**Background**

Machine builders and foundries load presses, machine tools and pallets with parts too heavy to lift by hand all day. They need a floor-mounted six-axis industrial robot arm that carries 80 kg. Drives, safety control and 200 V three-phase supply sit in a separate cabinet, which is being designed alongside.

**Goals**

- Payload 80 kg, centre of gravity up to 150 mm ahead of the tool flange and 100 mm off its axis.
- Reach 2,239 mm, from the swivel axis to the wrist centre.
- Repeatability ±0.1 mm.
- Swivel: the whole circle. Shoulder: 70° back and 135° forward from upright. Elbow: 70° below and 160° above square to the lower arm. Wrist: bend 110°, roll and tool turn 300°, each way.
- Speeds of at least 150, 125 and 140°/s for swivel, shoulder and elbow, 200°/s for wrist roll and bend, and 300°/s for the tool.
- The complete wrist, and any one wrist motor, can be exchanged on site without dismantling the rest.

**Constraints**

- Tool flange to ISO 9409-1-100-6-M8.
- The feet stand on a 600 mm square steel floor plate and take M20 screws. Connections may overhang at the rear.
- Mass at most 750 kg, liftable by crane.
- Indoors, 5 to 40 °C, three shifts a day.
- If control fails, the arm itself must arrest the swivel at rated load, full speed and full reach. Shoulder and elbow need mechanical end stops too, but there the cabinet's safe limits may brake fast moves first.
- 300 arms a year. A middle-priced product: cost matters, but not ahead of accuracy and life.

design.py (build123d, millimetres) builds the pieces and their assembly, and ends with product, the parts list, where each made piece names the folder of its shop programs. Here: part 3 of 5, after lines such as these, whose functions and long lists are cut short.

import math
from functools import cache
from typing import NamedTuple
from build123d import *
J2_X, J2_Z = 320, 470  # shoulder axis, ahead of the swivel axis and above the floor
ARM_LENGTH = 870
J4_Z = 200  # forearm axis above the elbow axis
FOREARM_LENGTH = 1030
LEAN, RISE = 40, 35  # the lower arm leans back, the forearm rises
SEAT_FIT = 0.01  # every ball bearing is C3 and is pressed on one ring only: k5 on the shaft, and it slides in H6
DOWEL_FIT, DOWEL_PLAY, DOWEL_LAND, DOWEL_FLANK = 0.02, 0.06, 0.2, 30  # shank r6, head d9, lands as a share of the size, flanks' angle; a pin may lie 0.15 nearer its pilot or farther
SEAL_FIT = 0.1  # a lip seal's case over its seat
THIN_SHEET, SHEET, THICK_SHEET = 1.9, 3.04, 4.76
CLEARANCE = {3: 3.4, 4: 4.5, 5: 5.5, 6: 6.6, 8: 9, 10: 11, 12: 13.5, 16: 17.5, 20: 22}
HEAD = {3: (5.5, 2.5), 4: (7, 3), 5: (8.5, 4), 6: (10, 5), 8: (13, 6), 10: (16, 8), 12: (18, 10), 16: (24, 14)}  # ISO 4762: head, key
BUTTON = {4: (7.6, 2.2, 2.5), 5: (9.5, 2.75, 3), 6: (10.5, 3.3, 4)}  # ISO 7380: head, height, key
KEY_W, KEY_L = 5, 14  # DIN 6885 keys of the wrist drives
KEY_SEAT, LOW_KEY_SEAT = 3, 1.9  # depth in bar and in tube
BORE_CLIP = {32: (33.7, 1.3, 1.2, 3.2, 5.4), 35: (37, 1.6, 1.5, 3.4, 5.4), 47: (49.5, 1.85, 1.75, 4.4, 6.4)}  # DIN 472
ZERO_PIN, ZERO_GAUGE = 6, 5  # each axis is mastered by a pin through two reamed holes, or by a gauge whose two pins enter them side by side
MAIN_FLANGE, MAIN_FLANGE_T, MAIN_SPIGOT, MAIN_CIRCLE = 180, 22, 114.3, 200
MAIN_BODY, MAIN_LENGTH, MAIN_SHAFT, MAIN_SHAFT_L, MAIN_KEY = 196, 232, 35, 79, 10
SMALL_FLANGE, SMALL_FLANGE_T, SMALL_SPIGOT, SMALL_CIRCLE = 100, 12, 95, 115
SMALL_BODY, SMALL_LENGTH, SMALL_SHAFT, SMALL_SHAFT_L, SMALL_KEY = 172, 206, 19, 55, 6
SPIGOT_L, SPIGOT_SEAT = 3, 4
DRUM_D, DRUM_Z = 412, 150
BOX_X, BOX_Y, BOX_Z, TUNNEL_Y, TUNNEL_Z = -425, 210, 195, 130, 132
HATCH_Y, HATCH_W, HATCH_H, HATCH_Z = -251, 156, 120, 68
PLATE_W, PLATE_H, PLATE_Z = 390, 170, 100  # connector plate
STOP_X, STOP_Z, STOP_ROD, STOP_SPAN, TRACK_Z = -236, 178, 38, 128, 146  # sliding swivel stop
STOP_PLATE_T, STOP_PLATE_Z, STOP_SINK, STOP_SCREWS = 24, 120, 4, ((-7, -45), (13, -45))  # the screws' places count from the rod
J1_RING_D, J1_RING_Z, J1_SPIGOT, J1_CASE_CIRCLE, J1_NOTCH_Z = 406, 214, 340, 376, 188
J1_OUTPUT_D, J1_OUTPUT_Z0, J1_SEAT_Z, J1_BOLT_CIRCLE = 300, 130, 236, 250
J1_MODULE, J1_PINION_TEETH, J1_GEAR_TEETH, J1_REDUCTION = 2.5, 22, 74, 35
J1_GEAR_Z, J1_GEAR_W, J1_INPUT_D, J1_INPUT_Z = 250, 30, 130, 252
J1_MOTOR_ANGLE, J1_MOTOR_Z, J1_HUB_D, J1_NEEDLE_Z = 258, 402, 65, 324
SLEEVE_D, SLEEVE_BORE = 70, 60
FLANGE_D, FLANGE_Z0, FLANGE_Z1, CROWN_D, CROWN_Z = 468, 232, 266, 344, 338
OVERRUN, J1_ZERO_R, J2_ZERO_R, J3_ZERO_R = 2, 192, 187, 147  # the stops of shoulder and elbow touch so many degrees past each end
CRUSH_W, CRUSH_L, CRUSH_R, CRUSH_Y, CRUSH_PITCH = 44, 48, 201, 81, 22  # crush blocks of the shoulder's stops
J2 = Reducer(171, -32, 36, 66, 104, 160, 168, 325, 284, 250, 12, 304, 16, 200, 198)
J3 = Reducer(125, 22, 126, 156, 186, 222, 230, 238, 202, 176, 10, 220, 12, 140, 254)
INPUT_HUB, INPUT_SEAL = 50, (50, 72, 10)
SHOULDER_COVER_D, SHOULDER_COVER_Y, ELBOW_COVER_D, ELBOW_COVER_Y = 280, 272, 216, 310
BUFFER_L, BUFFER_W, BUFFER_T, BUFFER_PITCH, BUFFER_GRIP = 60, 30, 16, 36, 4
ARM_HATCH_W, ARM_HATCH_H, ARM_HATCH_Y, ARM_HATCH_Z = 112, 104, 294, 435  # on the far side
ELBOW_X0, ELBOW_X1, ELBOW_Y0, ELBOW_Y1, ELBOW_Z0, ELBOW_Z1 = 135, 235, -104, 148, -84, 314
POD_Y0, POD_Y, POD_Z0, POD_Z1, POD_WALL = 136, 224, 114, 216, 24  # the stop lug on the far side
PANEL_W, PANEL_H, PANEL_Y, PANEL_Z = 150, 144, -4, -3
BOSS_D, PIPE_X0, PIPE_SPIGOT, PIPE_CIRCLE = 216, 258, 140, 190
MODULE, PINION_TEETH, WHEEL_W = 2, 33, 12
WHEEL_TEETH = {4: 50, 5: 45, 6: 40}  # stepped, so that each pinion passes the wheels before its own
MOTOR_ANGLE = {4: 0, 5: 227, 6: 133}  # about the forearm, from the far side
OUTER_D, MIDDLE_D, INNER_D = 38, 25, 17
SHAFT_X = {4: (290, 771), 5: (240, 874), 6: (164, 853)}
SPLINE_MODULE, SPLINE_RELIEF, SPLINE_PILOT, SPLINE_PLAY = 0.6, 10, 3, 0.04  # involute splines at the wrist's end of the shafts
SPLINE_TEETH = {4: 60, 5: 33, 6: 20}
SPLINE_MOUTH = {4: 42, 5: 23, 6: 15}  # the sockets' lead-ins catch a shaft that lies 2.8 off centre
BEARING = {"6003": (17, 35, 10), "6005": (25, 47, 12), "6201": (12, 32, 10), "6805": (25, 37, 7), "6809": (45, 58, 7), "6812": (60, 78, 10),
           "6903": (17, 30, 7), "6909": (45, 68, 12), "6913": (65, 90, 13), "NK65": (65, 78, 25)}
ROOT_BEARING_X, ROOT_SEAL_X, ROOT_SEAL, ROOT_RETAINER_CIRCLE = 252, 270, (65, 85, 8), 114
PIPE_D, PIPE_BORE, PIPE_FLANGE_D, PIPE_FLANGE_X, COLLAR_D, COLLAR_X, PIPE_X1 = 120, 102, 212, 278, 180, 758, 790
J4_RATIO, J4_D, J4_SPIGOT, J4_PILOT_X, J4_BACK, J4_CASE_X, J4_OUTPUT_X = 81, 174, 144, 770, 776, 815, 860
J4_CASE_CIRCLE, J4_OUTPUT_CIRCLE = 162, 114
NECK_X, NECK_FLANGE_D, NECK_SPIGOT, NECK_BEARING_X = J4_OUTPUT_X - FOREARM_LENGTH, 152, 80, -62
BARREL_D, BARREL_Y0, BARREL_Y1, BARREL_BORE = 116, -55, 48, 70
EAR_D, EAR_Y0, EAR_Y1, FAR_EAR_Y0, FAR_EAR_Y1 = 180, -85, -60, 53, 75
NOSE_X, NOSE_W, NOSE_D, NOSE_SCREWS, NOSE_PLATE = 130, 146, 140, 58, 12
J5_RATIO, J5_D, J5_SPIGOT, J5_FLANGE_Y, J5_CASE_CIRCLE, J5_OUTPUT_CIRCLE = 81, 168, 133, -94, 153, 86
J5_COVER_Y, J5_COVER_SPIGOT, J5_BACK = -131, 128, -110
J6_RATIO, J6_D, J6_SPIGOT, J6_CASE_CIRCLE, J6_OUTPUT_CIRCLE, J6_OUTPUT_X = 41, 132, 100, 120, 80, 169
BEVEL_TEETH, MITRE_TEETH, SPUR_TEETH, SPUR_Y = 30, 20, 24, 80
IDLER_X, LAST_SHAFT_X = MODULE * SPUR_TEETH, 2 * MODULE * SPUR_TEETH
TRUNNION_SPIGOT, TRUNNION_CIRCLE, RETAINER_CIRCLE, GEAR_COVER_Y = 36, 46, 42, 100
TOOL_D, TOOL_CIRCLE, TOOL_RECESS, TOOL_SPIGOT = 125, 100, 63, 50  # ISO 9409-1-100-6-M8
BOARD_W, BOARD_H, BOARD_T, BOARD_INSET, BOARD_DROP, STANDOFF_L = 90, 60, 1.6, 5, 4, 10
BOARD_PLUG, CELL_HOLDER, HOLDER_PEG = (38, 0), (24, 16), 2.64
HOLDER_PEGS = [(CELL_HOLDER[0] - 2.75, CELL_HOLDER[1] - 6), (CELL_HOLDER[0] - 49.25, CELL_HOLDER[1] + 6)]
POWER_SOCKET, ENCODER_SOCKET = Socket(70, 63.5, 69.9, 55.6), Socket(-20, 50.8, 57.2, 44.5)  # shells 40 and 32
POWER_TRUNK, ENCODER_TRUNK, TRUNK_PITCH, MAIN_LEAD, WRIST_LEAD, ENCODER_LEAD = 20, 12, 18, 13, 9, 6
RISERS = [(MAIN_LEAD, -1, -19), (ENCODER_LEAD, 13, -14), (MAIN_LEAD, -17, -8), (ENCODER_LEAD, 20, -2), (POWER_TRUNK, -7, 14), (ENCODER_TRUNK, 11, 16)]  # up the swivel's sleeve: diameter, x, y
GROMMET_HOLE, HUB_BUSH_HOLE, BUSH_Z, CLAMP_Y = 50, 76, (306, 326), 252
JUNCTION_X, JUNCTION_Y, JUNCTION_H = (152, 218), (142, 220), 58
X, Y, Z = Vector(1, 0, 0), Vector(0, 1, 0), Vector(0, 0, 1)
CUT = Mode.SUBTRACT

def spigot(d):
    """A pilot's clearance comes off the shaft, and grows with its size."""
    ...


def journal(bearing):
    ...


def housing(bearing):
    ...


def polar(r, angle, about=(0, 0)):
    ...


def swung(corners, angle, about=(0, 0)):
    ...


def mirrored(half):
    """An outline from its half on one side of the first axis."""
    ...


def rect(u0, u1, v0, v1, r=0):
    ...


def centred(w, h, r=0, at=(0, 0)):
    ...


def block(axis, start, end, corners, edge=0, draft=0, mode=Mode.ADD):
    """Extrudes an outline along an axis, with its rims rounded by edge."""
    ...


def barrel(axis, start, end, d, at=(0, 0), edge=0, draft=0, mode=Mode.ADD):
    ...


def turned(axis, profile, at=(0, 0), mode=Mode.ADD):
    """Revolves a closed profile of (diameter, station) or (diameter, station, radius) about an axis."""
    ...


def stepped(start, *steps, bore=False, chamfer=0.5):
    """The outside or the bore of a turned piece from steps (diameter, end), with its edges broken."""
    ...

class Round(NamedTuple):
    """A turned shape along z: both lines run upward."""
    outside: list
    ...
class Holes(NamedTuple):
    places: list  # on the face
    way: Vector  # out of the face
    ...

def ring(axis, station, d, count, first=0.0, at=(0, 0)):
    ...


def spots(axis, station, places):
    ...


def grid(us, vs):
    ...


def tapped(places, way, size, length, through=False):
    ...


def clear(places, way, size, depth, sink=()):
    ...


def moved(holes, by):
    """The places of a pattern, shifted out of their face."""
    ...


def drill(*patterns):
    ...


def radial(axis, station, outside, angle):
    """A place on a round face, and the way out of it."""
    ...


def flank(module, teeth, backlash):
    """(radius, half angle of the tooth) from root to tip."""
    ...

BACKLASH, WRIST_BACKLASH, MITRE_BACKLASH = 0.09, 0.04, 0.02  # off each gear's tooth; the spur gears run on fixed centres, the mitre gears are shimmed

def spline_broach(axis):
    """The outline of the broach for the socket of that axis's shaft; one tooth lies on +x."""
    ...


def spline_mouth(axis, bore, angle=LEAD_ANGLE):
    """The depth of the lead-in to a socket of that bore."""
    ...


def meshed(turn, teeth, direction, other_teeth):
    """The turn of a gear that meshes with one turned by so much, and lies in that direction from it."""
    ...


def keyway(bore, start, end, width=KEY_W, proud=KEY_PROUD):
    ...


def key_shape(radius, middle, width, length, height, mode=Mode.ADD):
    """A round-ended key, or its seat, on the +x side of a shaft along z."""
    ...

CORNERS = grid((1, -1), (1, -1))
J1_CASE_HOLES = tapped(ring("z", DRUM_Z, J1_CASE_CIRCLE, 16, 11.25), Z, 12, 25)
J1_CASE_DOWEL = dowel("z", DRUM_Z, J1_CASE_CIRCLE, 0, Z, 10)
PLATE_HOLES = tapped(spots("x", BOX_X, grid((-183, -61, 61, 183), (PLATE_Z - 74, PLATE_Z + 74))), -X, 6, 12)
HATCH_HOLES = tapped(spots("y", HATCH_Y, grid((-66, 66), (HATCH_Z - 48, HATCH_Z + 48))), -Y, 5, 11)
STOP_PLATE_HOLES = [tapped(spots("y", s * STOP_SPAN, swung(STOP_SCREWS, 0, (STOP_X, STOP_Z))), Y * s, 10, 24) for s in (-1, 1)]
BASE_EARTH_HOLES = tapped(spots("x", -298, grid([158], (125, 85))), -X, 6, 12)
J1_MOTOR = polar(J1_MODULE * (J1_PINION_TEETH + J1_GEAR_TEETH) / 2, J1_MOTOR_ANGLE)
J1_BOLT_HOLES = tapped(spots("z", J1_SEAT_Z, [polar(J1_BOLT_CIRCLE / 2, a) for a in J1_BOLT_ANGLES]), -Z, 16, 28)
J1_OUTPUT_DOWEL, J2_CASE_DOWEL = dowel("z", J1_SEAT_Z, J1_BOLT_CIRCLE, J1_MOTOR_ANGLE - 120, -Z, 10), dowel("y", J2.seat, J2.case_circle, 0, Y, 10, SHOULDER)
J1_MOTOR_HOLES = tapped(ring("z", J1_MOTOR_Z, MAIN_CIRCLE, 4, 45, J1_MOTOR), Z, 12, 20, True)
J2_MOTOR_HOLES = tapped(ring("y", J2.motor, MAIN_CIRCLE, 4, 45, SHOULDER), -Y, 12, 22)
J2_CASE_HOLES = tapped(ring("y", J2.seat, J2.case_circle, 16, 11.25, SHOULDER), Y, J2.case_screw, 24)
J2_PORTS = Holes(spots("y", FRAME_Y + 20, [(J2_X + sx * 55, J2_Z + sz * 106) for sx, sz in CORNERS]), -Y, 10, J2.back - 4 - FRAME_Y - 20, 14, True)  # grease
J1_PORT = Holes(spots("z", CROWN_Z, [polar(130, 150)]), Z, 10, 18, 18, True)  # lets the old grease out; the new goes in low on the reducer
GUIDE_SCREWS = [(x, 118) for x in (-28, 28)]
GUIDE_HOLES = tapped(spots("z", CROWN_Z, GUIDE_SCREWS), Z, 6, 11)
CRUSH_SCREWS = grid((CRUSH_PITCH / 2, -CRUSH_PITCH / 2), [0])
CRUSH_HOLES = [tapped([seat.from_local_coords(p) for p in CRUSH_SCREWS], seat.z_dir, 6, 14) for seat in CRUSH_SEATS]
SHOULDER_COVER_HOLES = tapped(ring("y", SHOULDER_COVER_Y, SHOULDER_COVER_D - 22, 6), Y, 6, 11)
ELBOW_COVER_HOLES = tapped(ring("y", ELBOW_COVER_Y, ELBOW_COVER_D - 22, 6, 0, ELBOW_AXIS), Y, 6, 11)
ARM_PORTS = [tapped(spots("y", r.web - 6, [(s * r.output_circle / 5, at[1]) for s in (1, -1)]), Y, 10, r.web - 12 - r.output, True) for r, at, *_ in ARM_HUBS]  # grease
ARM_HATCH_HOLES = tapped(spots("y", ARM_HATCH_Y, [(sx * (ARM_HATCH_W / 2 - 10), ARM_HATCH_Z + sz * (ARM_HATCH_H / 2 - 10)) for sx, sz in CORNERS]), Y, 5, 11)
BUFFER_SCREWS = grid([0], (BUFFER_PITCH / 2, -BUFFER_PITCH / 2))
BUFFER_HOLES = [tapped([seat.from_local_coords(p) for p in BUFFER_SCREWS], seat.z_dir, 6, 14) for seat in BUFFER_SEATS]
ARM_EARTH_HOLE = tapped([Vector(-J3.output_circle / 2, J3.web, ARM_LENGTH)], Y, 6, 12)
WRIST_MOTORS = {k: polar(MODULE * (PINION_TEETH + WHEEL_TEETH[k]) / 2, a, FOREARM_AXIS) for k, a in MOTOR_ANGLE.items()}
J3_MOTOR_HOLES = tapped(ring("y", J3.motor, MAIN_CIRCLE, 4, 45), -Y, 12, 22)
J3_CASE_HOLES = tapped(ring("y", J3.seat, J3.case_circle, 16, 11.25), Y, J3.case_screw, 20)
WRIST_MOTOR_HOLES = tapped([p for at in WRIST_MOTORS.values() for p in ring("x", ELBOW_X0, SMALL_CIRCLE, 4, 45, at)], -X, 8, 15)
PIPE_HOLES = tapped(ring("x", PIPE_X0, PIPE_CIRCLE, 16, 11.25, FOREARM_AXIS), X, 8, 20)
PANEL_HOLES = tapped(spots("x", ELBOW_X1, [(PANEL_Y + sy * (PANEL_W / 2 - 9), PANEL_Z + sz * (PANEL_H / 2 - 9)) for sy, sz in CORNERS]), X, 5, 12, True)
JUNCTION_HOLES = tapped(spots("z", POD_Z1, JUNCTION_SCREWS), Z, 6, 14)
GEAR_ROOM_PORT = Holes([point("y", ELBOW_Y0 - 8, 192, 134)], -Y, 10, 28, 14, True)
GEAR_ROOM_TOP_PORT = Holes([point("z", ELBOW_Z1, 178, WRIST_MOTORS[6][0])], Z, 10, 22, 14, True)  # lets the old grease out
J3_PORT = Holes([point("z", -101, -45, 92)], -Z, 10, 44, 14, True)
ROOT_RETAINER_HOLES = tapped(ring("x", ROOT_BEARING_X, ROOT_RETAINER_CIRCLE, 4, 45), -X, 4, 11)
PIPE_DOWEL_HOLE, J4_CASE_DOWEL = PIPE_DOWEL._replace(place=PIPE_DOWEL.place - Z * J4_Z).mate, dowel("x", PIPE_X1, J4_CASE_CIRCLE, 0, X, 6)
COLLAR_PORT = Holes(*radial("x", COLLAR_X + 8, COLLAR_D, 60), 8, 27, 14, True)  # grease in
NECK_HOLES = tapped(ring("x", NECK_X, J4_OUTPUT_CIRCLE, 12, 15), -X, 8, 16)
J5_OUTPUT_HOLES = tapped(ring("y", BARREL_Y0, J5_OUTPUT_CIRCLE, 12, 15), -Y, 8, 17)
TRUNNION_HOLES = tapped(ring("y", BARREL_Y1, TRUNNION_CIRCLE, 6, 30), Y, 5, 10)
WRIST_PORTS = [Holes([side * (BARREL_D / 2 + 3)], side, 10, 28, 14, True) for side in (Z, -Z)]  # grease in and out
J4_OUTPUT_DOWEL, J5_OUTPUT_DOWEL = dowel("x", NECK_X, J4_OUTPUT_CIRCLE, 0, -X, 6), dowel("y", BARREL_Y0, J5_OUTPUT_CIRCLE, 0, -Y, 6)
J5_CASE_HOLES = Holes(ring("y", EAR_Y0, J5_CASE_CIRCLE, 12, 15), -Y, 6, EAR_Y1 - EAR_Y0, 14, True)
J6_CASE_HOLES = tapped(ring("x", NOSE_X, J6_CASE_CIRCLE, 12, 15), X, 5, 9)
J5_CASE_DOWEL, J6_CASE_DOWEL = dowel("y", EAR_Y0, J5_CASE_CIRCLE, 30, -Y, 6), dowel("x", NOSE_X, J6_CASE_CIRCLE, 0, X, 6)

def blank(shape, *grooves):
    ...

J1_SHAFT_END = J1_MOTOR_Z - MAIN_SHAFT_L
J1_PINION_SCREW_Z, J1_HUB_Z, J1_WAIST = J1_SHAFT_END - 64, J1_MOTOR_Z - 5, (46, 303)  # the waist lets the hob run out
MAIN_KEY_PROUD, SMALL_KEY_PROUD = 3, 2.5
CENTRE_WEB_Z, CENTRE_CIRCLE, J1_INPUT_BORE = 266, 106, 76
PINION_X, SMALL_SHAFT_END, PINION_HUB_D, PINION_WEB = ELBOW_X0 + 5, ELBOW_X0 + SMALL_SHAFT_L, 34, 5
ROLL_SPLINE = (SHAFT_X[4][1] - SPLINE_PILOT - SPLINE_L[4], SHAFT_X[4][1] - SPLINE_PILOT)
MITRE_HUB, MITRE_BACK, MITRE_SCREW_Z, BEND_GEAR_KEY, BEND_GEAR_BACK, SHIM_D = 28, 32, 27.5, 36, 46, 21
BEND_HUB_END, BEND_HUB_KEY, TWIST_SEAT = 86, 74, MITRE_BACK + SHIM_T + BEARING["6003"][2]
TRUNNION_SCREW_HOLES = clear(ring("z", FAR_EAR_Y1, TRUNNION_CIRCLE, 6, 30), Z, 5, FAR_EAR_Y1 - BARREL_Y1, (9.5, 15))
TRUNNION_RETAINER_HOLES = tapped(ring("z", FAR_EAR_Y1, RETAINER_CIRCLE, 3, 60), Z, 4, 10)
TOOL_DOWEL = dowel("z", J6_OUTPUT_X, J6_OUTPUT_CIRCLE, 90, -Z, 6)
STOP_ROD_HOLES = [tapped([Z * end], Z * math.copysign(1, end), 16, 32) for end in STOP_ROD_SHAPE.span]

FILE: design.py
# ---- Sheet pieces
class Flat(NamedTuple):
    """A laser-cut blank: an outline or a diameter, its holes (u, v, d), and those that are drilled afterwards."""
    shape: object
    holes: list
    thickness: float = SHEET
    drilled: list = []


def flat(f):
    with BuildPart() as piece:
        if isinstance(f.shape, list):
            block("z", 0, f.thickness, f.shape)
        else:
            barrel("z", 0, f.thickness, f.shape)
        for u, v, d in f.holes:
            barrel("z", 0, f.thickness, d, (u, v), mode=CUT)
        drill(*f.drilled)
    return piece.part


def pierced(holes, plane):
    """Clearance holes in a cover on that plane, over a pattern of tapped ones."""
    return [(*tuple(plane.to_local_coords(p))[:2], CLEARANCE[holes.d]) for p in holes.places]


ON_BOX = Plane((BOX_X, 0, PLATE_Z), x_dir=Y, z_dir=-X)
ON_HATCH = Plane((0, HATCH_Y, HATCH_Z), x_dir=X, z_dir=-Y)
ON_PANEL = Plane((ELBOW_X1, PANEL_Y, PANEL_Z), x_dir=Y, z_dir=X)
ON_ARM_HATCH = Plane((0, ARM_HATCH_Y, ARM_HATCH_Z), x_dir=X, z_dir=Y)
ON_SHOULDER = Plane((0, SHOULDER_COVER_Y, 0), x_dir=X, z_dir=Y)
ON_ELBOW_HUB = Plane((0, ELBOW_COVER_Y, ARM_LENGTH), x_dir=X, z_dir=Y)
SOCKETS = [POWER_SOCKET, ENCODER_SOCKET]
BOARD_HOLES = grid((BOARD_W / 2 - BOARD_INSET, BOARD_INSET - BOARD_W / 2), (BOARD_H / 2 - BOARD_INSET, BOARD_INSET - BOARD_H / 2))
STANDOFF_HOLE, STANDOFF_THREAD = 4.2, 7


def socket_screws(s):
    return [(u * s.pitch / 2, v * s.pitch / 2) for u, v in CORNERS]


def half_cover(d, holes, plane, seam=0.2):
    """A hub's cover is in two like halves, which close round the harness."""
    r, bush = d / 2 - 1, HUB_BUSH_HOLE / 2
    return Flat(mirrored([(bush, bush, bush - 0.3), (seam, bush), (seam, r), (r, r, r - 0.3)]), [hole for hole in pierced(holes, plane) if hole[0] > 0])


PLATE_EARTH_HOLE = tapped([Vector(150, -15, 0)], -Z, 6, THICK_SHEET, True)
SOCKET_HOLES = tapped([Vector(s.y + u, v, THICK_SHEET) for s in SOCKETS for u, v in socket_screws(s)], Z, 4, THICK_SHEET, True)
STANDOFF_HOLES = Holes([Vector(u, v - BOARD_DROP, SHEET) for u, v in BOARD_HOLES], Z, STANDOFF_HOLE, SHEET, through=True, reamed=True)
CONNECTOR_PLATE = Flat(centred(PLATE_W, PLATE_H, 6), pierced(PLATE_HOLES, ON_BOX) + [(s.y, 0, s.d + 1) for s in SOCKETS], THICK_SHEET, [SOCKET_HOLES, PLATE_EARTH_HOLE])
SIDE_COVER = Flat(centred(HATCH_W, HATCH_H, 5), pierced(HATCH_HOLES, ON_HATCH), SHEET, [STANDOFF_HOLES])
ELBOW_PANEL = Flat(centred(PANEL_W, PANEL_H, 2), pierced(PANEL_HOLES, ON_PANEL), THIN_SHEET)
CLAMP_SCREWS = grid((24, -24), [0])
ARM_HATCH = Flat(centred(ARM_HATCH_W - 2, ARM_HATCH_H - 2, 7), pierced(ARM_HATCH_HOLES, ON_ARM_HATCH) + [(*at, CLEARANCE[6]) for at in CLAMP_SCREWS])
SHOULDER_COVER = half_cover(SHOULDER_COVER_D, SHOULDER_COVER_HOLES, ON_SHOULDER)
ELBOW_COVER = half_cover(ELBOW_COVER_D, ELBOW_COVER_HOLES, ON_ELBOW_HUB)
RETAINER = Flat(53, [(*polar(RETAINER_CIRCLE / 2, 60 + 120 * k), CLEARANCE[4]) for k in range(3)] + [(0, 0, 26)], THIN_SHEET)
ROOT_RETAINER = Flat(ROOT_RETAINER_CIRCLE + 12, pierced(ROOT_RETAINER_HOLES, Plane.YZ) + [(0, 0, 82)])


def make_connector_plate():
    return flat(CONNECTOR_PLATE)


def make_side_cover():
    return flat(SIDE_COVER)


def make_elbow_panel():
    return flat(ELBOW_PANEL)


def make_arm_hatch():
    return flat(ARM_HATCH)


def make_shoulder_cover():
    return flat(SHOULDER_COVER)


def make_elbow_cover():
    return flat(ELBOW_COVER)


def make_bearing_retainer():
    return flat(RETAINER)


def make_root_retainer():
    return flat(ROOT_RETAINER)


GUIDE_W, GUIDE_Y0, GUIDE_Y1, GUIDE_H, GUIDE_EYE_Z, GUIDE_GAP, GUIDE_BEND, GUIDE_CORNER = 80, 104, 300, 100, 60, 26, 7, 10


def make_harness_guide():
    with BuildPart() as guide:
        t = THICK_SHEET
        block("x", -GUIDE_W / 2, GUIDE_W / 2, [(GUIDE_Y0, 0), (GUIDE_Y1 + t, 0, GUIDE_BEND + t), (GUIDE_Y1 + t, GUIDE_H), (GUIDE_Y1, GUIDE_H), (GUIDE_Y1, t, GUIDE_BEND), (GUIDE_Y0, t)])
        fillet(guide.edges().filter_by(Axis.Z).group_by(Axis.Y)[0] + guide.edges().filter_by(Axis.Y).group_by(Axis.Z)[-1], GUIDE_CORNER)
        barrel("y", GUIDE_Y1 - 1, GUIDE_Y1 + t + 1, GROMMET_HOLE, (0, GUIDE_EYE_Z), mode=CUT)
        block("y", GUIDE_Y1 - 1, GUIDE_Y1 + t + 1, rect(-GUIDE_GAP / 2, GUIDE_GAP / 2, GUIDE_EYE_Z, GUIDE_H + 1), mode=CUT)  # the trunks are laid in from above
        for at in GUIDE_SCREWS:
            barrel("z", 0, t, CLEARANCE[6], at, mode=CUT)
    return guide.part


def make_backup_board():
    return flat(Flat(centred(BOARD_W, BOARD_H), [(u, v, 3.2) for u, v in BOARD_HOLES] + [(u, v, HOLDER_PEG) for u, v in HOLDER_PEGS], BOARD_T))


# ---- Bought: servo motors. The shaft points along +z from the flange, the sockets along +x
def notched(size, land, corner, bevel=0):
    """A square frame whose corners are set back for the screws."""
    side = [*([(size / 2, land - bevel, 1), (size / 2 - bevel, land, 1)] if bevel else [(size / 2, land, 3)]), (corner, land, 2)]
    quarter = side + [(v, u, r) for u, v, r in reversed(side)]
    return [c for k in range(4) for c in swung(quarter, 90 * k)]


def chamfered(size, cut):
    return [c for k in range(4) for c in swung([(size / 2, size / 2 - cut, 4), (size / 2 - cut, size / 2, 4)], 90 * k)]


MAIN_PLUG, MAIN_ENCODER_PLUG = Vector(130, 0, -172), Vector(108, -34, -172)
MAIN_PLUG_D, MAIN_ENCODER_PLUG_D = 36, 22
SMALL_SOCKET_Z, SMALL_PLUGS = -150, [(Vector(66, -14, -85), 26), (Vector(62, 16, -100), 18)]  # angled sockets with their plugs in: where each lead leaves, and the diameter
MAIN_ROTOR_HOLE, SMALL_ROTOR_HOLE = tapped([Z * MAIN_SHAFT_L], Z, 10, 30), tapped([Z * SMALL_SHAFT_L], Z, 6, 18)
MAIN_INSIDE = dict(stator=(162, 101, -128, -34), brake=(140, 38, -180, -140), encoder=(64, 13, -226, -200))  # diameter, bore, from, to
SMALL_INSIDE = dict(stator=(86, 49, -108, -22), brake=(80, 21, -152, -118), encoder=(56, 9, -194, -170))

def motor_rooms(inside, shaft):
    for d, _, start, end in inside.values():
        barrel("z", start, end, d, mode=CUT)
    barrel("z", inside["encoder"][3], SPIGOT_L, shaft + 0.2, mode=CUT)


def make_main_motor():
    with BuildPart() as motor:
        block("z", -MAIN_FLANGE_T, 0, chamfered(MAIN_FLANGE, 12))
        block("z", -MAIN_BODY, -MAIN_FLANGE_T, notched(MAIN_FLANGE - 1, 56, 66, 7))
        blank(Round(stepped(-1, (spigot(MAIN_SPIGOT), SPIGOT_L))))
        turned("z", [(0, -MAIN_LENGTH), (84, -MAIN_LENGTH, 4), (84, -MAIN_BODY - 12, 3), (102, -MAIN_BODY - 10, 2), (102, -MAIN_BODY), (0, -MAIN_BODY)])
        block("x", 80, 118, rect(-22, 22, 2 - MAIN_BODY, -150, 4), edge=2)
        for plug, d in ((MAIN_PLUG, MAIN_PLUG_D), (MAIN_ENCODER_PLUG, MAIN_ENCODER_PLUG_D)):
            barrel("x", 80, plug.X + d / 2 - 2, d, (plug.Y, plug.Z), edge=4)
        drill(clear(ring("z", -MAIN_FLANGE_T, MAIN_CIRCLE, 4, 45), -Z, 12, MAIN_FLANGE_T))
        motor_rooms(MAIN_INSIDE, MAIN_SHAFT)
    return motor.part


def make_wrist_motor():
    with BuildPart() as motor:
        block("z", -SMALL_FLANGE_T, 0, chamfered(SMALL_FLANGE, 4))
        for start, end in ((-110, -SMALL_FLANGE_T), (-SMALL_BODY, -110)):
            block("z", start, end, notched(SMALL_FLANGE - 1, 30, 39), edge=0.8)
        blank(Round(stepped(-1, (spigot(SMALL_SPIGOT), SPIGOT_L))))
        turned("z", [(0, -SMALL_LENGTH), (80, -SMALL_LENGTH, 8), (84, -SMALL_BODY - 8), (92, -SMALL_BODY - 8, 2), (92, -SMALL_BODY), (0, -SMALL_BODY)])
        for plug, d in SMALL_PLUGS:
            block("x", 45, plug.X + d / 2 + 1, centred(d + 1, d + 1, 4, (plug.Y, SMALL_SOCKET_Z)), edge=2)
            barrel("z", SMALL_SOCKET_Z, plug.Z, d, (plug.X, plug.Y), edge=2)
        drill(clear(ring("z", -SMALL_FLANGE_T, SMALL_CIRCLE, 4, 45), -Z, 8, SMALL_FLANGE_T))
        motor_rooms(SMALL_INSIDE, SMALL_SHAFT)
    return motor.part


def rotor(inside, shaft, length, key, proud, holes=()):
    with BuildPart() as part:
        _, bore, start, end = inside["stator"]
        blank(Round(stepped(inside["encoder"][2] + 4, (inside["encoder"][1] - 1, inside["encoder"][3] + 2), (shaft, start + 6), (bore - 1, end - 6), (shaft, length))))
        key_shape(shaft / 2 - 3, length / 2 + 2, key, length - 16, 3 + proud)
        drill(*holes)
    return part.part


def annulus(d, bore, start, end):
    with BuildPart() as part:
        turned("z", rect(bore, d, start, end))
    return part.part


def main_bearing(d, collar, start, end, in_case=False):
    gap = UNIT_GAP * in_case
    return (d + gap if in_case else spigot(d), start - gap / 4), (collar + gap, end + gap / 4)


def o_ring_groove(axis, face, way, bore):
    turned(axis, rect(bore - 1, bore + 7, *sorted((face + way, face - way * O_RING_GROOVE))), mode=CUT)


O_RING_CORD, O_RING_GROOVE, UNIT_GAP = 3, 2.4, 0.4
O_RINGS = {"J1": 210, "J2": 166, "J3": 108, "J4": 134}  # on the output faces, each between the grease and the way out
CASE_RINGS, CASE_RING_SET = {"J2 case": J2.body - 5, "J3 case": J3.body - 5}, 6  # round the pilots, so far behind the flange
J1_BEARING, J4_BEARING, J5_BEARING, J6_BEARING = (J1_OUTPUT_D, 324, 145, 200), (132, 144, 794, 810), (104, 118, -102, -70), (92, 101, 134, 160)
J1_INPUT_BEARING, J4_INPUT_BEARING, J1_SLEEVE_SEAL = (101, 109, 160, 200), (55, 63, 800, 830), (SLEEVE_D, 100, 10)
J1_INPUT_HOLES = tapped(ring("z", J1_INPUT_Z, CENTRE_CIRCLE, 6), Z, 8, 13, True)
J1_CASE_PORT = Holes(*radial("z", DRUM_Z + 18, J1_RING_D, 90), 10, (J1_RING_D - J1_BEARING[1]) / 2, 14, True)  # grease in
J1_CASE_ZERO_HOLE = Holes([Vector(-J1_ZERO_R, 0, J1_RING_Z)], Z, ZERO_PIN, 12, reamed=True)


def make_j1_reducer_case():
    with BuildPart() as case:
        blank(Round(stepped(DRUM_Z - 20, (spigot(J1_SPIGOT), DRUM_Z), (J1_RING_D, J1_RING_Z), chamfer=1.5), stepped(DRUM_Z - 20, *main_bearing(*J1_BEARING, True), (J1_OUTPUT_D + UNIT_GAP, J1_RING_Z), bore=True)))
        for k in range(16):
            block("z", J1_NOTCH_Z, J1_RING_Z + 1, swung([(175, -10, 6), (210, -19), (210, 19), (175, 10, 6)], 11.25 + 22.5 * k), mode=CUT)
        drill(clear(moved(J1_CASE_HOLES, J1_NOTCH_Z - DRUM_Z), Z, 12, J1_NOTCH_Z - DRUM_Z), J1_CASE_DOWEL.mate, J1_CASE_PORT, J1_CASE_ZERO_HOLE)
    return case.part


def make_j1_reducer_output():
    with BuildPart() as output:
        blank(Round(stepped(J1_OUTPUT_Z0, *main_bearing(*J1_BEARING), (spigot(J1_OUTPUT_D), J1_SEAT_Z)),
                    stepped(J1_OUTPUT_Z0, (J1_SLEEVE_SEAL[1], J1_OUTPUT_Z0 + 12), (80, 150), *main_bearing(*J1_INPUT_BEARING, True), (J1_INPUT_BEARING[0] + UNIT_GAP, J1_SEAT_Z), bore=True)))
        drill(clear(moved(J1_BOLT_HOLES, J1_SEAT_Z - J1_OUTPUT_Z0), -Z, 16, J1_SEAT_Z - J1_OUTPUT_Z0), J1_OUTPUT_DOWEL.mate)
        o_ring_groove("z", J1_SEAT_Z, 1, O_RINGS["J1"])
    return output.part


def make_j1_reducer_input():
    with BuildPart() as sleeve:
        blank(Round(stepped(150.5, *main_bearing(*J1_INPUT_BEARING), (spigot(J1_INPUT_BEARING[0]), J1_SEAT_Z + 0.5), (96, J1_INPUT_Z - 13), (spigot(J1_INPUT_D), J1_INPUT_Z)), stepped(150.5, (J1_INPUT_BORE, J1_INPUT_Z), bore=True)))
        drill(J1_INPUT_HOLES)
    return sleeve.part


def case_screw_holes(r):
    return clear(ring("y", r.flange, r.case_circle, 16, 11.25), Y, r.case_screw, r.flange - r.seat, (HEAD[r.case_screw][0] + 1, r.case_screw + 1))


def output_holes(r):
    return tapped(ring("y", r.output, r.output_circle, 12, 15), Y, r.output_screw, 2 * r.output_screw)


def input_screw_y(r):
    return r.motor + MAIN_SHAFT_L + 95


def reducer_case(r, pin):
    with BuildPart() as case:
        turned("y", Round(stepped(r.back, (r.body - 14, r.seat - 14), (spigot(r.body), r.seat), (r.d, r.flange), (r.body - 1, r.front)),
                          stepped(r.back, *main_bearing(r.output_d, r.output_d + 12, r.seat - 8, r.front - 10, True), (r.output_d + UNIT_GAP, r.front), bore=True)).profile)
        turned("y", rect(r.body - 5, r.body + 1, r.seat - CASE_RING_SET - 2, r.seat - CASE_RING_SET + 2), mode=CUT)
        drill(case_screw_holes(r), pin.mate._replace(places=[Vector(r.case_circle / 2, r.seat, 0)]))
    return case.part


def reducer_output(r, pin, o_ring):
    with BuildPart() as output:
        turned("y", Round(stepped(r.back, *main_bearing(r.output_d, r.output_d + 12, r.seat - 8, r.front - 10), (spigot(r.output_d), r.output)), stepped(r.back, (INPUT_HUB + 1, r.output), bore=True)).profile)
        drill(output_holes(r), pin.mate._replace(places=[Vector(r.output_circle / 2, r.output, 0)]))
        o_ring_groove("y", r.output, 1, o_ring)
    return output.part


def reducer_input(r):
    with BuildPart() as gear:
        start, end = r.motor + 5, r.output - 14
        turned("y", Round(stepped(start, (INPUT_HUB, end)), stepped(start, (MAIN_SHAFT, r.motor + MAIN_SHAFT_L), (CLEARANCE[10], input_screw_y(r)), (20, end), bore=True)).profile)
        block("y", start - 1, r.motor + MAIN_SHAFT_L - 2, rect(0, MAIN_SHAFT / 2 + MAIN_KEY_PROUD + 0.2, -MAIN_KEY / 2, MAIN_KEY / 2), mode=CUT)
    return gear.part


J4_CASE_HOLES = tapped(ring("x", PIPE_X1, J4_CASE_CIRCLE, 12, 15), -X, 6, 17)
J4_OUTPUT_HOLES = clear(ring("x", J4_BACK, J4_OUTPUT_CIRCLE, 12, 15), -X, 8, J4_OUTPUT_X - J4_BACK, (14, 8))
J4_OUTPUT_PORT = Holes(*radial("x", J4_OUTPUT_X - 16, NECK_FLANGE_D - 2, 300), 8, (NECK_FLANGE_D - J4_INPUT_BEARING[0]) / 2, 14, True)  # grease out


def make_j4_reducer_case():
    with BuildPart() as case:
        turned("x", Round(stepped(J4_PILOT_X, (spigot(J4_SPIGOT), PIPE_X1), (J4_D, J4_CASE_X), chamfer=1), stepped(J4_PILOT_X, *main_bearing(*J4_BEARING, True), (J4_BEARING[0] + UNIT_GAP, J4_CASE_X), bore=True)).profile)
        drill(J4_CASE_HOLES, J4_CASE_DOWEL.mate)
    return case.part


def make_j4_reducer_output():
    with BuildPart() as output:
        turned("x", Round(stepped(J4_BACK, *main_bearing(*J4_BEARING), (spigot(J4_BEARING[0]), J4_CASE_X + 1), (NECK_FLANGE_D + 6, 836), (NECK_FLANGE_D - 2, J4_OUTPUT_X), chamfer=1),
                          stepped(J4_BACK, *main_bearing(*J4_INPUT_BEARING, True), (J4_INPUT_BEARING[0] + UNIT_GAP, J4_OUTPUT_X - 5), (NECK_SPIGOT, J4_OUTPUT_X), bore=True)).profile)
        drill(J4_OUTPUT_HOLES, J4_OUTPUT_PORT, J4_OUTPUT_DOWEL._replace(place=J4_OUTPUT_DOWEL.place + X * FOREARM_LENGTH).mate)
        o_ring_groove("x", J4_OUTPUT_X, 1, O_RINGS["J4"])
    return output.part


def make_j4_reducer_input():
    with BuildPart() as sleeve:
        start, end, d, bore = ROLL_SPLINE[0] - 4, SHAFT_X[4][1] + 1, spigot(J4_INPUT_BEARING[0]), SPLINE_MODULE * (SPLINE_TEETH[4] - 1.5)
        blank(Round([(d - 3, start), (d, start + 3)] + stepped(start, *main_bearing(*J4_INPUT_BEARING), (d, 850), chamfer=1)[2:],
                    [(SPLINE_MOUTH[4], start), (bore, start + spline_mouth(4, bore))] + stepped(start, (bore, end), (28, 850), bore=True, chamfer=1)[2:]))
        block("z", start, end, spline_broach(4), mode=CUT)
    return sleeve.part


J5_SCREW_HOLES = clear(ring("y", J5_BACK, J5_OUTPUT_CIRCLE, 12, 15), -Y, 8, BARREL_Y0 - J5_BACK, (14, 9))
J5_COVER_HOLES = tapped(ring("y", J5_FLANGE_Y, J5_CASE_CIRCLE, 4), -Y, 4, EAR_Y0 - J5_FLANGE_Y, True)


def make_j5_reducer_case():
    with BuildPart() as case:
        turned("y", Round(stepped(J5_BACK - 5, (109, J5_BACK), (spigot(J5_COVER_SPIGOT), J5_FLANGE_Y), (J5_D, EAR_Y0), (spigot(J5_SPIGOT), EAR_Y1 - 2)),
                          stepped(J5_BACK - 5, (24 + UNIT_GAP, J5_BACK - 0.5), *main_bearing(*J5_BEARING, True), (J5_BEARING[0] + UNIT_GAP, EAR_Y1 - 2), bore=True)).profile)
        drill(Holes(moved(J5_SCREW_HOLES, 5), -Y, 14, 4, through=True))  # for the output's screws
        drill(clear(moved(J5_CASE_HOLES, EAR_Y0 - J5_FLANGE_Y), -Y, 6, EAR_Y0 - J5_FLANGE_Y), J5_COVER_HOLES, J5_CASE_DOWEL.mate)
    return case.part


def make_j5_reducer_output():
    with BuildPart() as output:
        turned("y", Round(stepped(J5_BACK, *main_bearing(*J5_BEARING), (spigot(J5_BEARING[0]), BARREL_Y0), (spigot(BARREL_BORE), BARREL_Y0 + 4)), stepped(J5_BACK, (24 + UNIT_GAP, BARREL_Y0 + 4), bore=True)).profile)
        drill(J5_SCREW_HOLES, J5_OUTPUT_DOWEL.mate)
    return output.part


def wrist_input(nose, key, shoulder, *steps):
    """The input shaft of the bend or twist reducer with its key seat, measured from the bevel pair's apex."""
    with BuildPart() as shaft:
        blank(Round(stepped(nose, (INNER_D + SEAT_FIT, shoulder), *steps)))
        key_shape(INNER_D / 2 - KEY_SEAT, key, KEY_W, KEY_L, 4, CUT)
    return shaft.part


J6_FLANGE_T = 12
J6_OUTPUT_HOLES = tapped(ring("x", J6_OUTPUT_X, J6_OUTPUT_CIRCLE, 12, 15), X, 6, 14)


def make_j6_reducer_case():
    with BuildPart() as case:
        turned("x", Round(stepped(NOSE_X - 4, (spigot(J6_SPIGOT), NOSE_X), (J6_D, NOSE_X + J6_FLANGE_T), (108, J6_OUTPUT_X - 3)),
                          stepped(NOSE_X - 4, (34, NOSE_X - 1.5), (24 + UNIT_GAP, NOSE_X + 0.5), *main_bearing(*J6_BEARING, True), (J6_BEARING[0] + UNIT_GAP, J6_OUTPUT_X - 3), bore=True)).profile)
        drill(clear(moved(J6_CASE_HOLES, J6_FLANGE_T), X, 5, J6_FLANGE_T), J6_CASE_DOWEL.mate)
    return case.part


def make_j6_reducer_output():
    with BuildPart() as output:
        turned("x", Round(stepped(NOSE_X + 1, *main_bearing(*J6_BEARING), (spigot(J6_BEARING[0]), J6_OUTPUT_X)), stepped(NOSE_X + 1, (35, NOSE_X + 4.5), (24 + UNIT_GAP, J6_OUTPUT_X - 4), (TOOL_SPIGOT, J6_OUTPUT_X), bore=True)).profile)
        drill(J6_OUTPUT_HOLES, TOOL_DOWEL.mate._replace(places=[Vector(J6_OUTPUT_X, 0, J6_OUTPUT_CIRCLE / 2)], way=X))
    return output.part


# ---- Bought: stock mitre gears, hardened and lapped in pairs. The apex is the origin
def mitre_gear(teeth, face, hub, bore, set_screw=None):
    c, r = math.sqrt(0.5), MODULE * teeth / 2
    toe = 1 - face * c / r

    def cone(height, k=1.0):
        return 2 * k * (r + height * c), k * (r - height * c)

    with BuildPart() as gear:
        front, back = cone(-1.6 * MODULE, toe), cone(-2 * MODULE)
        turned("z", [front, cone(MODULE, toe), cone(MODULE), back] + stepped(back[1], *hub)[1:] + stepped(front[1], *bore, bore=True)[::-1])
        side = [polar(radius, 180 / teeth * c - math.degrees(a)) for radius, a in flank(MODULE, teeth / c, MITRE_BACKLASH)]
        side = [(u - r / c, v) for u, v in side] + [(2 * MODULE, side[-1][1])]
        gap = [Vector(r + h * c, s * v, r - h * c) for s in (1, -1) for h, v in side[::s]]
        cutter = Solid.make_loft([Wire.make_polygon([p * k for p in gap]) for k in (toe - 0.1, 1.1)], True)
        add([cutter.rotate(Axis.Z, (k + 0.5) * 360 / teeth) for k in range(teeth)], mode=CUT)
        if set_screw:
            keyway(bore[-1][0], 0, bore[-1][1] + 1)
            drill(set_screw)
        else:
            key_shape(BEARING["6909"][0] / 2 - LOW_KEY_SEAT, BEND_HUB_KEY, KEY_W, KEY_L, 4, CUT)
    return gear.part


MITRE_SCREW_HOLE = tapped([Vector(-MITRE_HUB / 2, 0, MITRE_SCREW_Z)], -X, 4, 6, True)
BEND_GEAR_HUB = 36
BEND_GEAR_SCREW_HOLE = tapped([Vector(-BEND_GEAR_HUB / 2, 0, 41)], -X, 4, 10, True)


def make_bend_pinion():
    return mitre_gear(BEVEL_TEETH, 10, [(51, -NECK_BEARING_X - BEARING["6909"][2]), (journal("6909"), BEND_HUB_END)], [(housing("6003"), TWIST_SEAT), (31, BEND_HUB_END)])


def make_bend_gear():
    return mitre_gear(BEVEL_TEETH, 10, [(BEND_GEAR_HUB, BEND_GEAR_BACK)], [(INNER_D, BEND_GEAR_BACK)], BEND_GEAR_SCREW_HOLE)


def make_mitre_gear():
    return mitre_gear(MITRE_TEETH, 8, [(MITRE_HUB, MITRE_BACK)], [(INNER_D, MITRE_BACK)], MITRE_SCREW_HOLE)


# ---- Bought: small parts
def bearing_ring(name, outer):
    bore, d, width = BEARING[name]
    split = bore + 0.32 * (d - bore)
    return annulus(d, split + 0.4, 0, width) if outer else annulus(split, bore, 0, width)


def make_needle_bearing():
    # Its needles run on the pinion's hardened hub; ring and needles are drawn as one
    bore, d, width = BEARING["NK65"]
    return annulus(d, bore + 0.04, 0, width)


@cache
def circlip(size, sizes):
    """An open ring, as it sits in its groove; a circlip has two eyes for the pliers."""
    groove, _, thickness, ring_w, eye = sizes
    side = -1 if size in BORE_CLIP else 1
    with BuildPart() as clip:
        turned("z", rect(groove, groove + 2 * side * ring_w, 0, thickness))
        for s in (1, -1) if eye else ():
            middle = polar((groove + side * (eye + 0.1)) / 2, 180 + s * 80 * eye / groove)
            barrel("z", 0, thickness, eye - 0.3, middle)
            barrel("z", 0, thickness, 0.4 * eye, middle, mode=CUT)
        block("z", 0, thickness, rect(-size, 0, -ring_w / 4, ring_w / 4), mode=CUT)
    return clip.part


@cache
def dowel_pin(d, shank, length):
    """The head bears on two lands that face along y."""
    land, shoulder, lead = DOWEL_LAND * d / 2, length / 2, 0.1 * d
    head, pressed = d - DOWEL_PLAY, shank + DOWEL_FIT
    waist = land + d / 2 * math.tan(math.radians(DOWEL_FLANK))
    with BuildPart() as pin:
        blank(Round([(pressed - 2 * lead, 0), (pressed, lead), (pressed, shoulder), (head, shoulder), (head, length - lead), (head - 2 * lead, length)]))
        for side in (1, -1):
            block("z", shoulder, length, mirrored([(side * waist, 0), (side * land, d / 2), (side * d, d / 2)])[:-1], mode=CUT)
    return pin.part


def lip_seal(bore, d, width):
    # Its steel case and the garter spring behind the lip are drawn in one with the rubber
    with BuildPart() as seal:
        turned("z", [(d + SEAL_FIT, 0), (d + SEAL_FIT, width), (d - 5, width), (d - 5, 2), (bore + 5, 2), (bore + 4, width - 2), (bore - 0.2, width - 3), (bore + 2, 0)])
    return seal.part


def o_ring(bore):
    with BuildPart() as seal:
        Torus((bore + O_RING_CORD) / 2, O_RING_CORD / 2)
    return seal.part


def key(height):
    with BuildPart() as part:
        key_shape(0, 0, KEY_W, KEY_L, height)
    return part.part


def hex_socket(key_size, top, depth):
    block("z", top, top - depth, [polar(key_size / math.sqrt(3), 60 * k) for k in range(6)], mode=CUT)


@cache
def screw(standard, size, length):
    with BuildPart() as part:
        shank = [(0, -length), (size - 1, -length), (size, 0.5 - length), (size, 0)]
        if standard == "ISO4762":
            head, key_size = HEAD[size]
            turned("z", shank + [(head, 0), (head, 0.9 * size), (head - 0.2 * size, size), (0, size)])
            hex_socket(key_size, size, 0.55 * size)
        elif standard == "ISO7380":
            head, height, key_size = BUTTON[size]
            turned("z", shank + [(head, 0), (head, 0.6 * height, 0.4 * height), (0.45 * head, height), (0, height)])
            hex_socket(key_size, height, 0.6 * height)
        else:
            turned("z", shank + [(0, 0)])
            hex_socket(size / 2, 0, 0.39 * size)
    return part.part


def make_crush_block():
    # The lug of the arm crushes it by 30 at 80 kN: the 1.8 kJ of rated load, full speed and full reach, and 0.5 kJ of fall. Plates and honeycomb are drawn as one
    with BuildPart() as crush:
        block("z", 0, CRUSH_L, centred(CRUSH_W, CRUSH_W, 3))
        drill(clear(spots("z", CRUSH_L, CRUSH_SCREWS), Z, 6, CRUSH_L, (11, CRUSH_L - BUFFER_GRIP)))
    return crush.part


def make_buffer():
    # Holds the elbow drive's peak torque and an overrun at teaching speed; the cabinet's safe limits brake faster moves before it.
    # Polyurethane, bonded to a steel plate under the screws' heads; drawn as one
    with BuildPart() as buffer:
        block("z", 0, BUFFER_T, centred(BUFFER_W, BUFFER_L, 3))
        fillet(buffer.faces().sort_by(Axis.Z)[-1].edges(), 2)
        drill(clear(spots("z", BUFFER_T, BUFFER_SCREWS), Z, 6, BUFFER_T, (11, BUFFER_T - BUFFER_GRIP)))
    return buffer.part


def make_guide_grommet():
    # Grips both trunks. It is slit to go round them, like the bushes and the clamp; the slits are not drawn
    with BuildPart() as part:
        d, t = GROMMET_HOLE, THICK_SHEET
        turned("z", [(0, -3), (d + 6, -3, 1), (d + 6, 0), (d, 0), (d, t), (d + 6, t), (d + 6, t + 3, 1), (0, t + 3)])
        for cable, x, _ in RISERS[-2:]:
            barrel("z", -3, t + 3, cable, (x, 0), mode=CUT)
    return part.part


def make_hub_bush():
    """Guards the edge of a hub cover's hole, and lets the trunks turn in it."""
    with BuildPart() as bush:
        d, t = HUB_BUSH_HOLE, SHEET
        turned("z", [(d - 8, -3, 3), (d + 6, -3, 1), (d + 6, 0), (d, 0), (d, t), (d + 6, t), (d + 6, t + 3, 1), (d - 8, t + 3, 3)])
    return bush.part


CLAMP_HOLES = tapped(spots("z", 0, CLAMP_SCREWS), Z, 6, 12)


def make_trunk_clamp():
    with BuildPart() as clamp:
        reach = ARM_HATCH_Y - CLAMP_Y
        block("z", 0, -reach - 18, centred(62, 30, 4))
        for cable, x in ((POWER_TRUNK, 0), (ENCODER_TRUNK, -TRUNK_PITCH)):
            barrel("y", -15, 15, cable, (x, -reach), mode=CUT)
        drill(CLAMP_HOLES)
    return clamp.part


def make_sleeve_bush():
    """Carries the harness at the top of the swivel's sleeve, so that it twists below and not at the plugs."""
    with BuildPart() as bush:
        blank(Round(stepped(BUSH_Z[0], (SLEEVE_BORE + 0.6, BUSH_Z[1]), chamfer=1)))
        for d, *at in RISERS:
            barrel("z", *BUSH_Z, d, tuple(at), mode=CUT)
    return bush.part


LUG_T, LUG_REACH, EARTH_WIRE = 1.6, 22, 5


def make_earth_lug():
    with BuildPart() as lug:
        block("z", 0, LUG_T, [(-6, -6, 5.9), (4, -6, 3), (10, -3), (14, -3), (14, 3), (10, 3), (4, 6, 3), (-6, 6, 5.9)])
        barrel("x", 11, LUG_REACH, EARTH_WIRE + 1.5, (0, EARTH_WIRE / 2 + 1))
        barrel("z", 0, LUG_T, 6.4, mode=CUT)
    return lug.part


def make_standoff():
    # Its hexagon head is squeezed flush into the sheet, whose metal flows into a groove under it; drawn plain
    with BuildPart() as standoff:
        barrel("z", 0, STANDOFF_L, STANDOFF_HOLE)
        barrel("z", STANDOFF_L - STANDOFF_THREAD, STANDOFF_L, 3, mode=CUT)
    return standoff.part


SOCKET_FLANGE, SOCKET_BACK, SOCKET_NOSE = 3.2, 40, 21


def socket(s):
    """A keyed circular receptacle on a square flange, with its cable clamp behind."""
    with BuildPart() as part:
        block("z", 0, SOCKET_FLANGE, centred(s.flange, s.flange, 5))
        barrel("z", -SOCKET_BACK, SOCKET_NOSE, s.d)
        barrel("z", 6, SOCKET_NOSE, s.d - 6, mode=CUT)
        block("z", 6, SOCKET_NOSE - 2, rect(s.d / 2 - 5, s.d / 2 - 2, -2, 2))
        drill(clear(spots("z", SOCKET_FLANGE, socket_screws(s)), Z, 4, SOCKET_FLANGE))
    return part.part


JUNCTION_PLUGS, JUNCTION_PLUG_L = [((172, POD_Z1 + 30), 34), ((203, POD_Z1 + 20), 22)], 36  # of the trunks: x and z, diameter


def make_junction():
    with BuildPart() as part:
        block("z", POD_Z1, POD_Z1 + JUNCTION_H, rect(*JUNCTION_X, *JUNCTION_Y, 2), edge=1)
        for place, d in JUNCTION_PLUGS:
            barrel("y", JUNCTION_Y[1] - 5, JUNCTION_Y[1] + JUNCTION_PLUG_L, d, place, edge=3)
        drill(clear(moved(JUNCTION_HOLES, JUNCTION_H), Z, 6, JUNCTION_H))
    return part.part


# ---- Frames of the links, in the pose as drawn
FLOOR = Location()
AT_SHOULDER = Pos(J2_X, 0, J2_Z)
AT_ARM = AT_SHOULDER * Rot(0, -LEAN, 0)
AT_ELBOW = AT_ARM * Pos(0, 0, ARM_LENGTH) * Rot(0, LEAN - RISE, 0)
AT_PIPE = AT_ELBOW * Pos(0, 0, J4_Z)
AT_WRIST = AT_PIPE * Pos(FOREARM_LENGTH, 0, 0)
AT_LAST = AT_WRIST * Pos(LAST_SHAFT_X, 0, 0)
ALONG_X, AGAINST_X = Plane((0, 0, 0), x_dir=Y, z_dir=X).location, Plane((0, 0, 0), x_dir=Y, z_dir=-X).location
ALONG_Y, AGAINST_Y = Plane((0, 0, 0), x_dir=X, z_dir=Y).location, Plane.XZ.location
IN_PIPE = AT_PIPE * ALONG_X
J1_TURN = meshed(0, J1_GEAR_TEETH, J1_MOTOR_ANGLE, J1_PINION_TEETH)
MAIN_MOTORS = [Pos(*J1_MOTOR, J1_MOTOR_Z) * Rot(180, 0, 0), AT_SHOULDER * Plane((0, J2.motor, 0), x_dir=-X, z_dir=Y).location, AT_ELBOW * Plane((0, J3.motor, 0), x_dir=-Z, z_dir=Y).location]
MAIN_TURNS = [-J1_TURN, 180, 90]  # each shaft's key lies in its gear's keyway
SMALL_MOTORS = [AT_ELBOW * Pos(ELBOW_X0, *at) * ALONG_X for at in WRIST_MOTORS.values()]
SMALL_ROTORS = [at * Rot(0, 0, meshed(0, WHEEL_TEETH[k], a, PINION_TEETH)) for at, (k, a) in zip(SMALL_MOTORS, MOTOR_ANGLE.items())]
PINIONS = [at * Pos(0, 0, -ELBOW_X0) for at in SMALL_ROTORS]
IN_NECK = AT_WRIST * AGAINST_X
CROSS_TURN = 180 / MITRE_TEETH
CROSS_SHAFTS = [at * ALONG_Y * Rot(0, 0, CROSS_TURN) for at in (AT_WRIST, AT_LAST)]
MITRES = [IN_NECK, *CROSS_SHAFTS, AT_LAST * ALONG_X]
AT_IDLER = AT_WRIST * Pos(IDLER_X, 0, 0) * ALONG_Y
BEND_INPUT = AT_WRIST * AGAINST_Y * Rot(0, 0, 180 / BEVEL_TEETH)
HUBS = [(m, MITRE_SCREW_Z, INNER_D) for m in MITRES] + [(BEND_INPUT, BEND_GEAR_SCREW_HOLE.places[0].Z, INNER_D)]
AT_BOARD = ON_HATCH.location * Pos(0, -BOARD_DROP, SHEET - STANDOFF_L) * Rot(0, 180, 0)
EARTH_LUGS = [Plane(BASE_EARTH_HOLES.places[0], x_dir=-Y, z_dir=-X).location, AT_ARM * Plane(ARM_EARTH_HOLE.places[0], x_dir=X, z_dir=Y).location,
              Plane(BASE_EARTH_HOLES.places[1], x_dir=-Y, z_dir=-X).location, ON_BOX.location * Plane(PLATE_EARTH_HOLE.places[0], x_dir=Y, z_dir=-Z).location]
AT_STOP = Pos(STOP_X, 0, STOP_Z)
ON_STOP_ROD = AT_STOP * ALONG_Y
HALVES, OVER = [Rot(0, 0, 0), Rot(0, 0, 180)], Rot(180, 0, 0)
AT_GUIDE = Pos(0, 0, CROWN_Z)
AT_CLAMP = AT_ARM * ON_ARM_HATCH.location


def at(frame, place):
    return [round(v, 3) for v in (frame * Pos(place)).position]


def way(frame, direction):
    return [round(v, 6) for v in (frame * Pos(direction)).position - frame.position]


class Screws(NamedTuple):
    body: str
    frame: Location
    holes: Holes
    grip: float  # from the face of these holes to the head
    size: int
    length: int
    standard: str = "ISO4762"
    finish: str = "blackened steel"


def into(body, frame, holes, grip, length, standard="ISO4762", finish="blackened steel"):
    return Screws(body, frame, holes, grip, holes.d, length, standard, finish)


WHITE, BLACK = "#e9e8e3 paint", "#2c2d2f paint"
# Screws go in with thread locker, plugs with thread sealant, and the flat joints of grease rooms and covers with liquid gasket; these films are not drawn
SCREWS = {
    "J1 case screw": into("base", FLOOR, J1_CASE_HOLES, J1_NOTCH_Z - DRUM_Z, 60, finish=WHITE),
    "Connector plate screw": into("base", FLOOR, PLATE_HOLES, THICK_SHEET, 12, "ISO7380", WHITE),
    "Side cover screw": into("base", FLOOR, HATCH_HOLES, SHEET, 12, "ISO7380", WHITE),
    "Socket screw": into("base", ON_BOX.location, SOCKET_HOLES, SOCKET_FLANGE, 8),
    "Base earth screw": into("base", FLOOR, BASE_EARTH_HOLES, LUG_T, 10, finish="zinc steel"),
    "Plate earth screw": into("base", ON_BOX.location, PLATE_EARTH_HOLE, LUG_T, 8, finish="zinc steel"),
    **{f"{name} stop rod screw": into("base", ON_STOP_ROD, holes, STOP_PLATE_T - 2 * STOP_SINK, 45, finish=WHITE) for name, holes in zip(("Near", "Far"), STOP_ROD_HOLES)},

    **{f"{name} stop plate screw": into("base", FLOOR, holes, STOP_PLATE_T, 45, finish=WHITE) for name, holes in zip(("Near", "Far"), STOP_PLATE_HOLES)},
    "Board screw": into("base", AT_BOARD, tapped(spots("z", 0, BOARD_HOLES), Z, 3, STANDOFF_THREAD), BOARD_T, 6),
    "Centre gear screw": into("j1 gear", FLOOR, J1_INPUT_HOLES, CENTRE_WEB_Z - J1_INPUT_Z, 25),
    "Turret screw": into("turret", FLOOR, J1_BOLT_HOLES, J1_SEAT_Z - J1_OUTPUT_Z0, 130),
    "J1 motor screw": into("turret", FLOOR, J1_MOTOR_HOLES, MAIN_FLANGE_T, 40),
    "J1 pinion screw": into("j1 motor", MAIN_MOTORS[0], MAIN_ROTOR_HOLE, J1_SHAFT_END - J1_PINION_SCREW_Z, 90),
    "J2 case screw": into("turret", FLOOR, J2_CASE_HOLES, J2.flange - J2.seat - J2.case_screw - 1, 45),
    "J2 motor screw": into("turret", FLOOR, J2_MOTOR_HOLES, MAIN_FLANGE_T, 40),
    "J2 input screw": into("j2 motor", MAIN_MOTORS[1], MAIN_ROTOR_HOLE, 95, 120),
    "J1 plug": into("turret", FLOOR, J1_PORT, 0, 10, "ISO4026", WHITE),
    "J1 case plug": into("base", FLOOR, J1_CASE_PORT, -0.5, 10, "ISO4026", WHITE),
    "J2 plug": into("turret", FLOOR, J2_PORTS, 0, 10, "ISO4026", WHITE),
    "Guide screw": into("turret", FLOOR, GUIDE_HOLES, THICK_SHEET, 12),
    "J2 output screw": into("arm", AT_ARM, output_holes(J2), J2.web - J2.output, 55),
    "J3 output screw": into("arm", AT_ARM * Pos(0, 0, ARM_LENGTH), output_holes(J3), J3.web - J3.output, 45),
    "Arm earth screw": into("arm", AT_ARM, ARM_EARTH_HOLE, LUG_T, 10, finish="zinc steel"),
    "Shoulder plug": into("arm", AT_ARM, ARM_PORTS[0], 0, 10, "ISO4026"),
    "Elbow plug": into("arm", AT_ARM, ARM_PORTS[1], 0, 10, "ISO4026"),
    "Shoulder cover screw": into("arm", AT_ARM, SHOULDER_COVER_HOLES, SHEET, 12, "ISO7380", WHITE),
    "Elbow cover screw": into("arm", AT_ARM, ELBOW_COVER_HOLES, SHEET, 12, "ISO7380", WHITE),
    "Arm hatch screw": into("arm", AT_ARM, ARM_HATCH_HOLES, SHEET, 12, "ISO7380", WHITE),
    "Clamp screw": into("arm", AT_CLAMP, CLAMP_HOLES, SHEET, 12, "ISO7380", WHITE),
    **{f"J2 {name} buffer screw": into("turret", FLOOR, holes, BUFFER_GRIP, 16, "ISO7380", WHITE) for name, holes in zip(("front", "rear"), CRUSH_HOLES)},
    **{f"J3 {name} buffer screw": into("arm", AT_ARM, holes, BUFFER_GRIP, 16, "ISO7380", WHITE) for name, holes in zip(("front", "rear"), BUFFER_HOLES)},
    "J3 case screw": into("elbow", AT_ELBOW, J3_CASE_HOLES, J3.flange - J3.seat - J3.case_screw - 1, 35),
    "J3 motor screw": into("elbow", AT_ELBOW, J3_MOTOR_HOLES, MAIN_FLANGE_T, 40),
    "J3 input screw": into("j3 motor", MAIN_MOTORS[2], MAIN_ROTOR_HOLE, 95, 120),
    "J3 plug": into("elbow", AT_ELBOW, J3_PORT, 0, 10, "ISO4026", WHITE),
    "Gear room plug": into("elbow", AT_ELBOW, GEAR_ROOM_PORT, 0, 10, "ISO4026", WHITE),
    "Gear room top plug": into("elbow", AT_ELBOW, GEAR_ROOM_TOP_PORT, 0, 10, "ISO4026", WHITE),
    "Wrist motor screw": into("elbow", AT_ELBOW, WRIST_MOTOR_HOLES, SMALL_FLANGE_T, 25),
    "Panel screw": into("elbow", AT_ELBOW, PANEL_HOLES, THIN_SHEET, 12, "ISO7380"),
    **{f"J{k} pinion screw": into(f"j{k} motor", frame, SMALL_ROTOR_HOLE, PINION_WEB, 20) for k, frame in zip(MOTOR_ANGLE, SMALL_ROTORS)},
    "Junction screw": into("elbow", AT_ELBOW, JUNCTION_HOLES, JUNCTION_H, 70),
    "Root retainer screw": into("elbow", AT_PIPE, ROOT_RETAINER_HOLES, SHEET, 12, "ISO7380"),
    "Collar plug": into("elbow", AT_PIPE, COLLAR_PORT, -0.5, 8, "ISO4026", WHITE),
    "J4 output plug": into("wrist", AT_PIPE, J4_OUTPUT_PORT, -0.5, 8, "ISO4026", WHITE),
    "Pipe screw": into("elbow", AT_ELBOW, PIPE_HOLES, PIPE_FLANGE_X - PIPE_X0, 35, finish=WHITE),
    "J4 case screw": into("elbow", AT_PIPE, J4_CASE_HOLES, PIPE_X1 - COLLAR_X, 45, finish=WHITE),
    "J4 output screw": into("wrist", AT_WRIST, NECK_HOLES, J4_OUTPUT_HOLES.depth - J4_OUTPUT_HOLES.sink[1], 90),
    "J5 output screw": into("wrist", AT_WRIST, J5_OUTPUT_HOLES, J5_SCREW_HOLES.depth - J5_SCREW_HOLES.sink[1], 60),
    "Trunnion screw": into("wrist", AT_WRIST, TRUNNION_HOLES, TRUNNION_SCREW_HOLES.depth - TRUNNION_SCREW_HOLES.sink[1], 20),
    "Trunnion retainer screw": into("wrist", AT_WRIST * ALONG_Y, TRUNNION_RETAINER_HOLES, THIN_SHEET, 10, "ISO7380"),
    "Wrist plug": into("wrist", AT_WRIST, WRIST_PORTS[0], 0, 10, "ISO4026", WHITE),
    "Wrist lower plug": into("wrist", AT_WRIST, WRIST_PORTS[1], 0, 10, "ISO4026", WHITE),
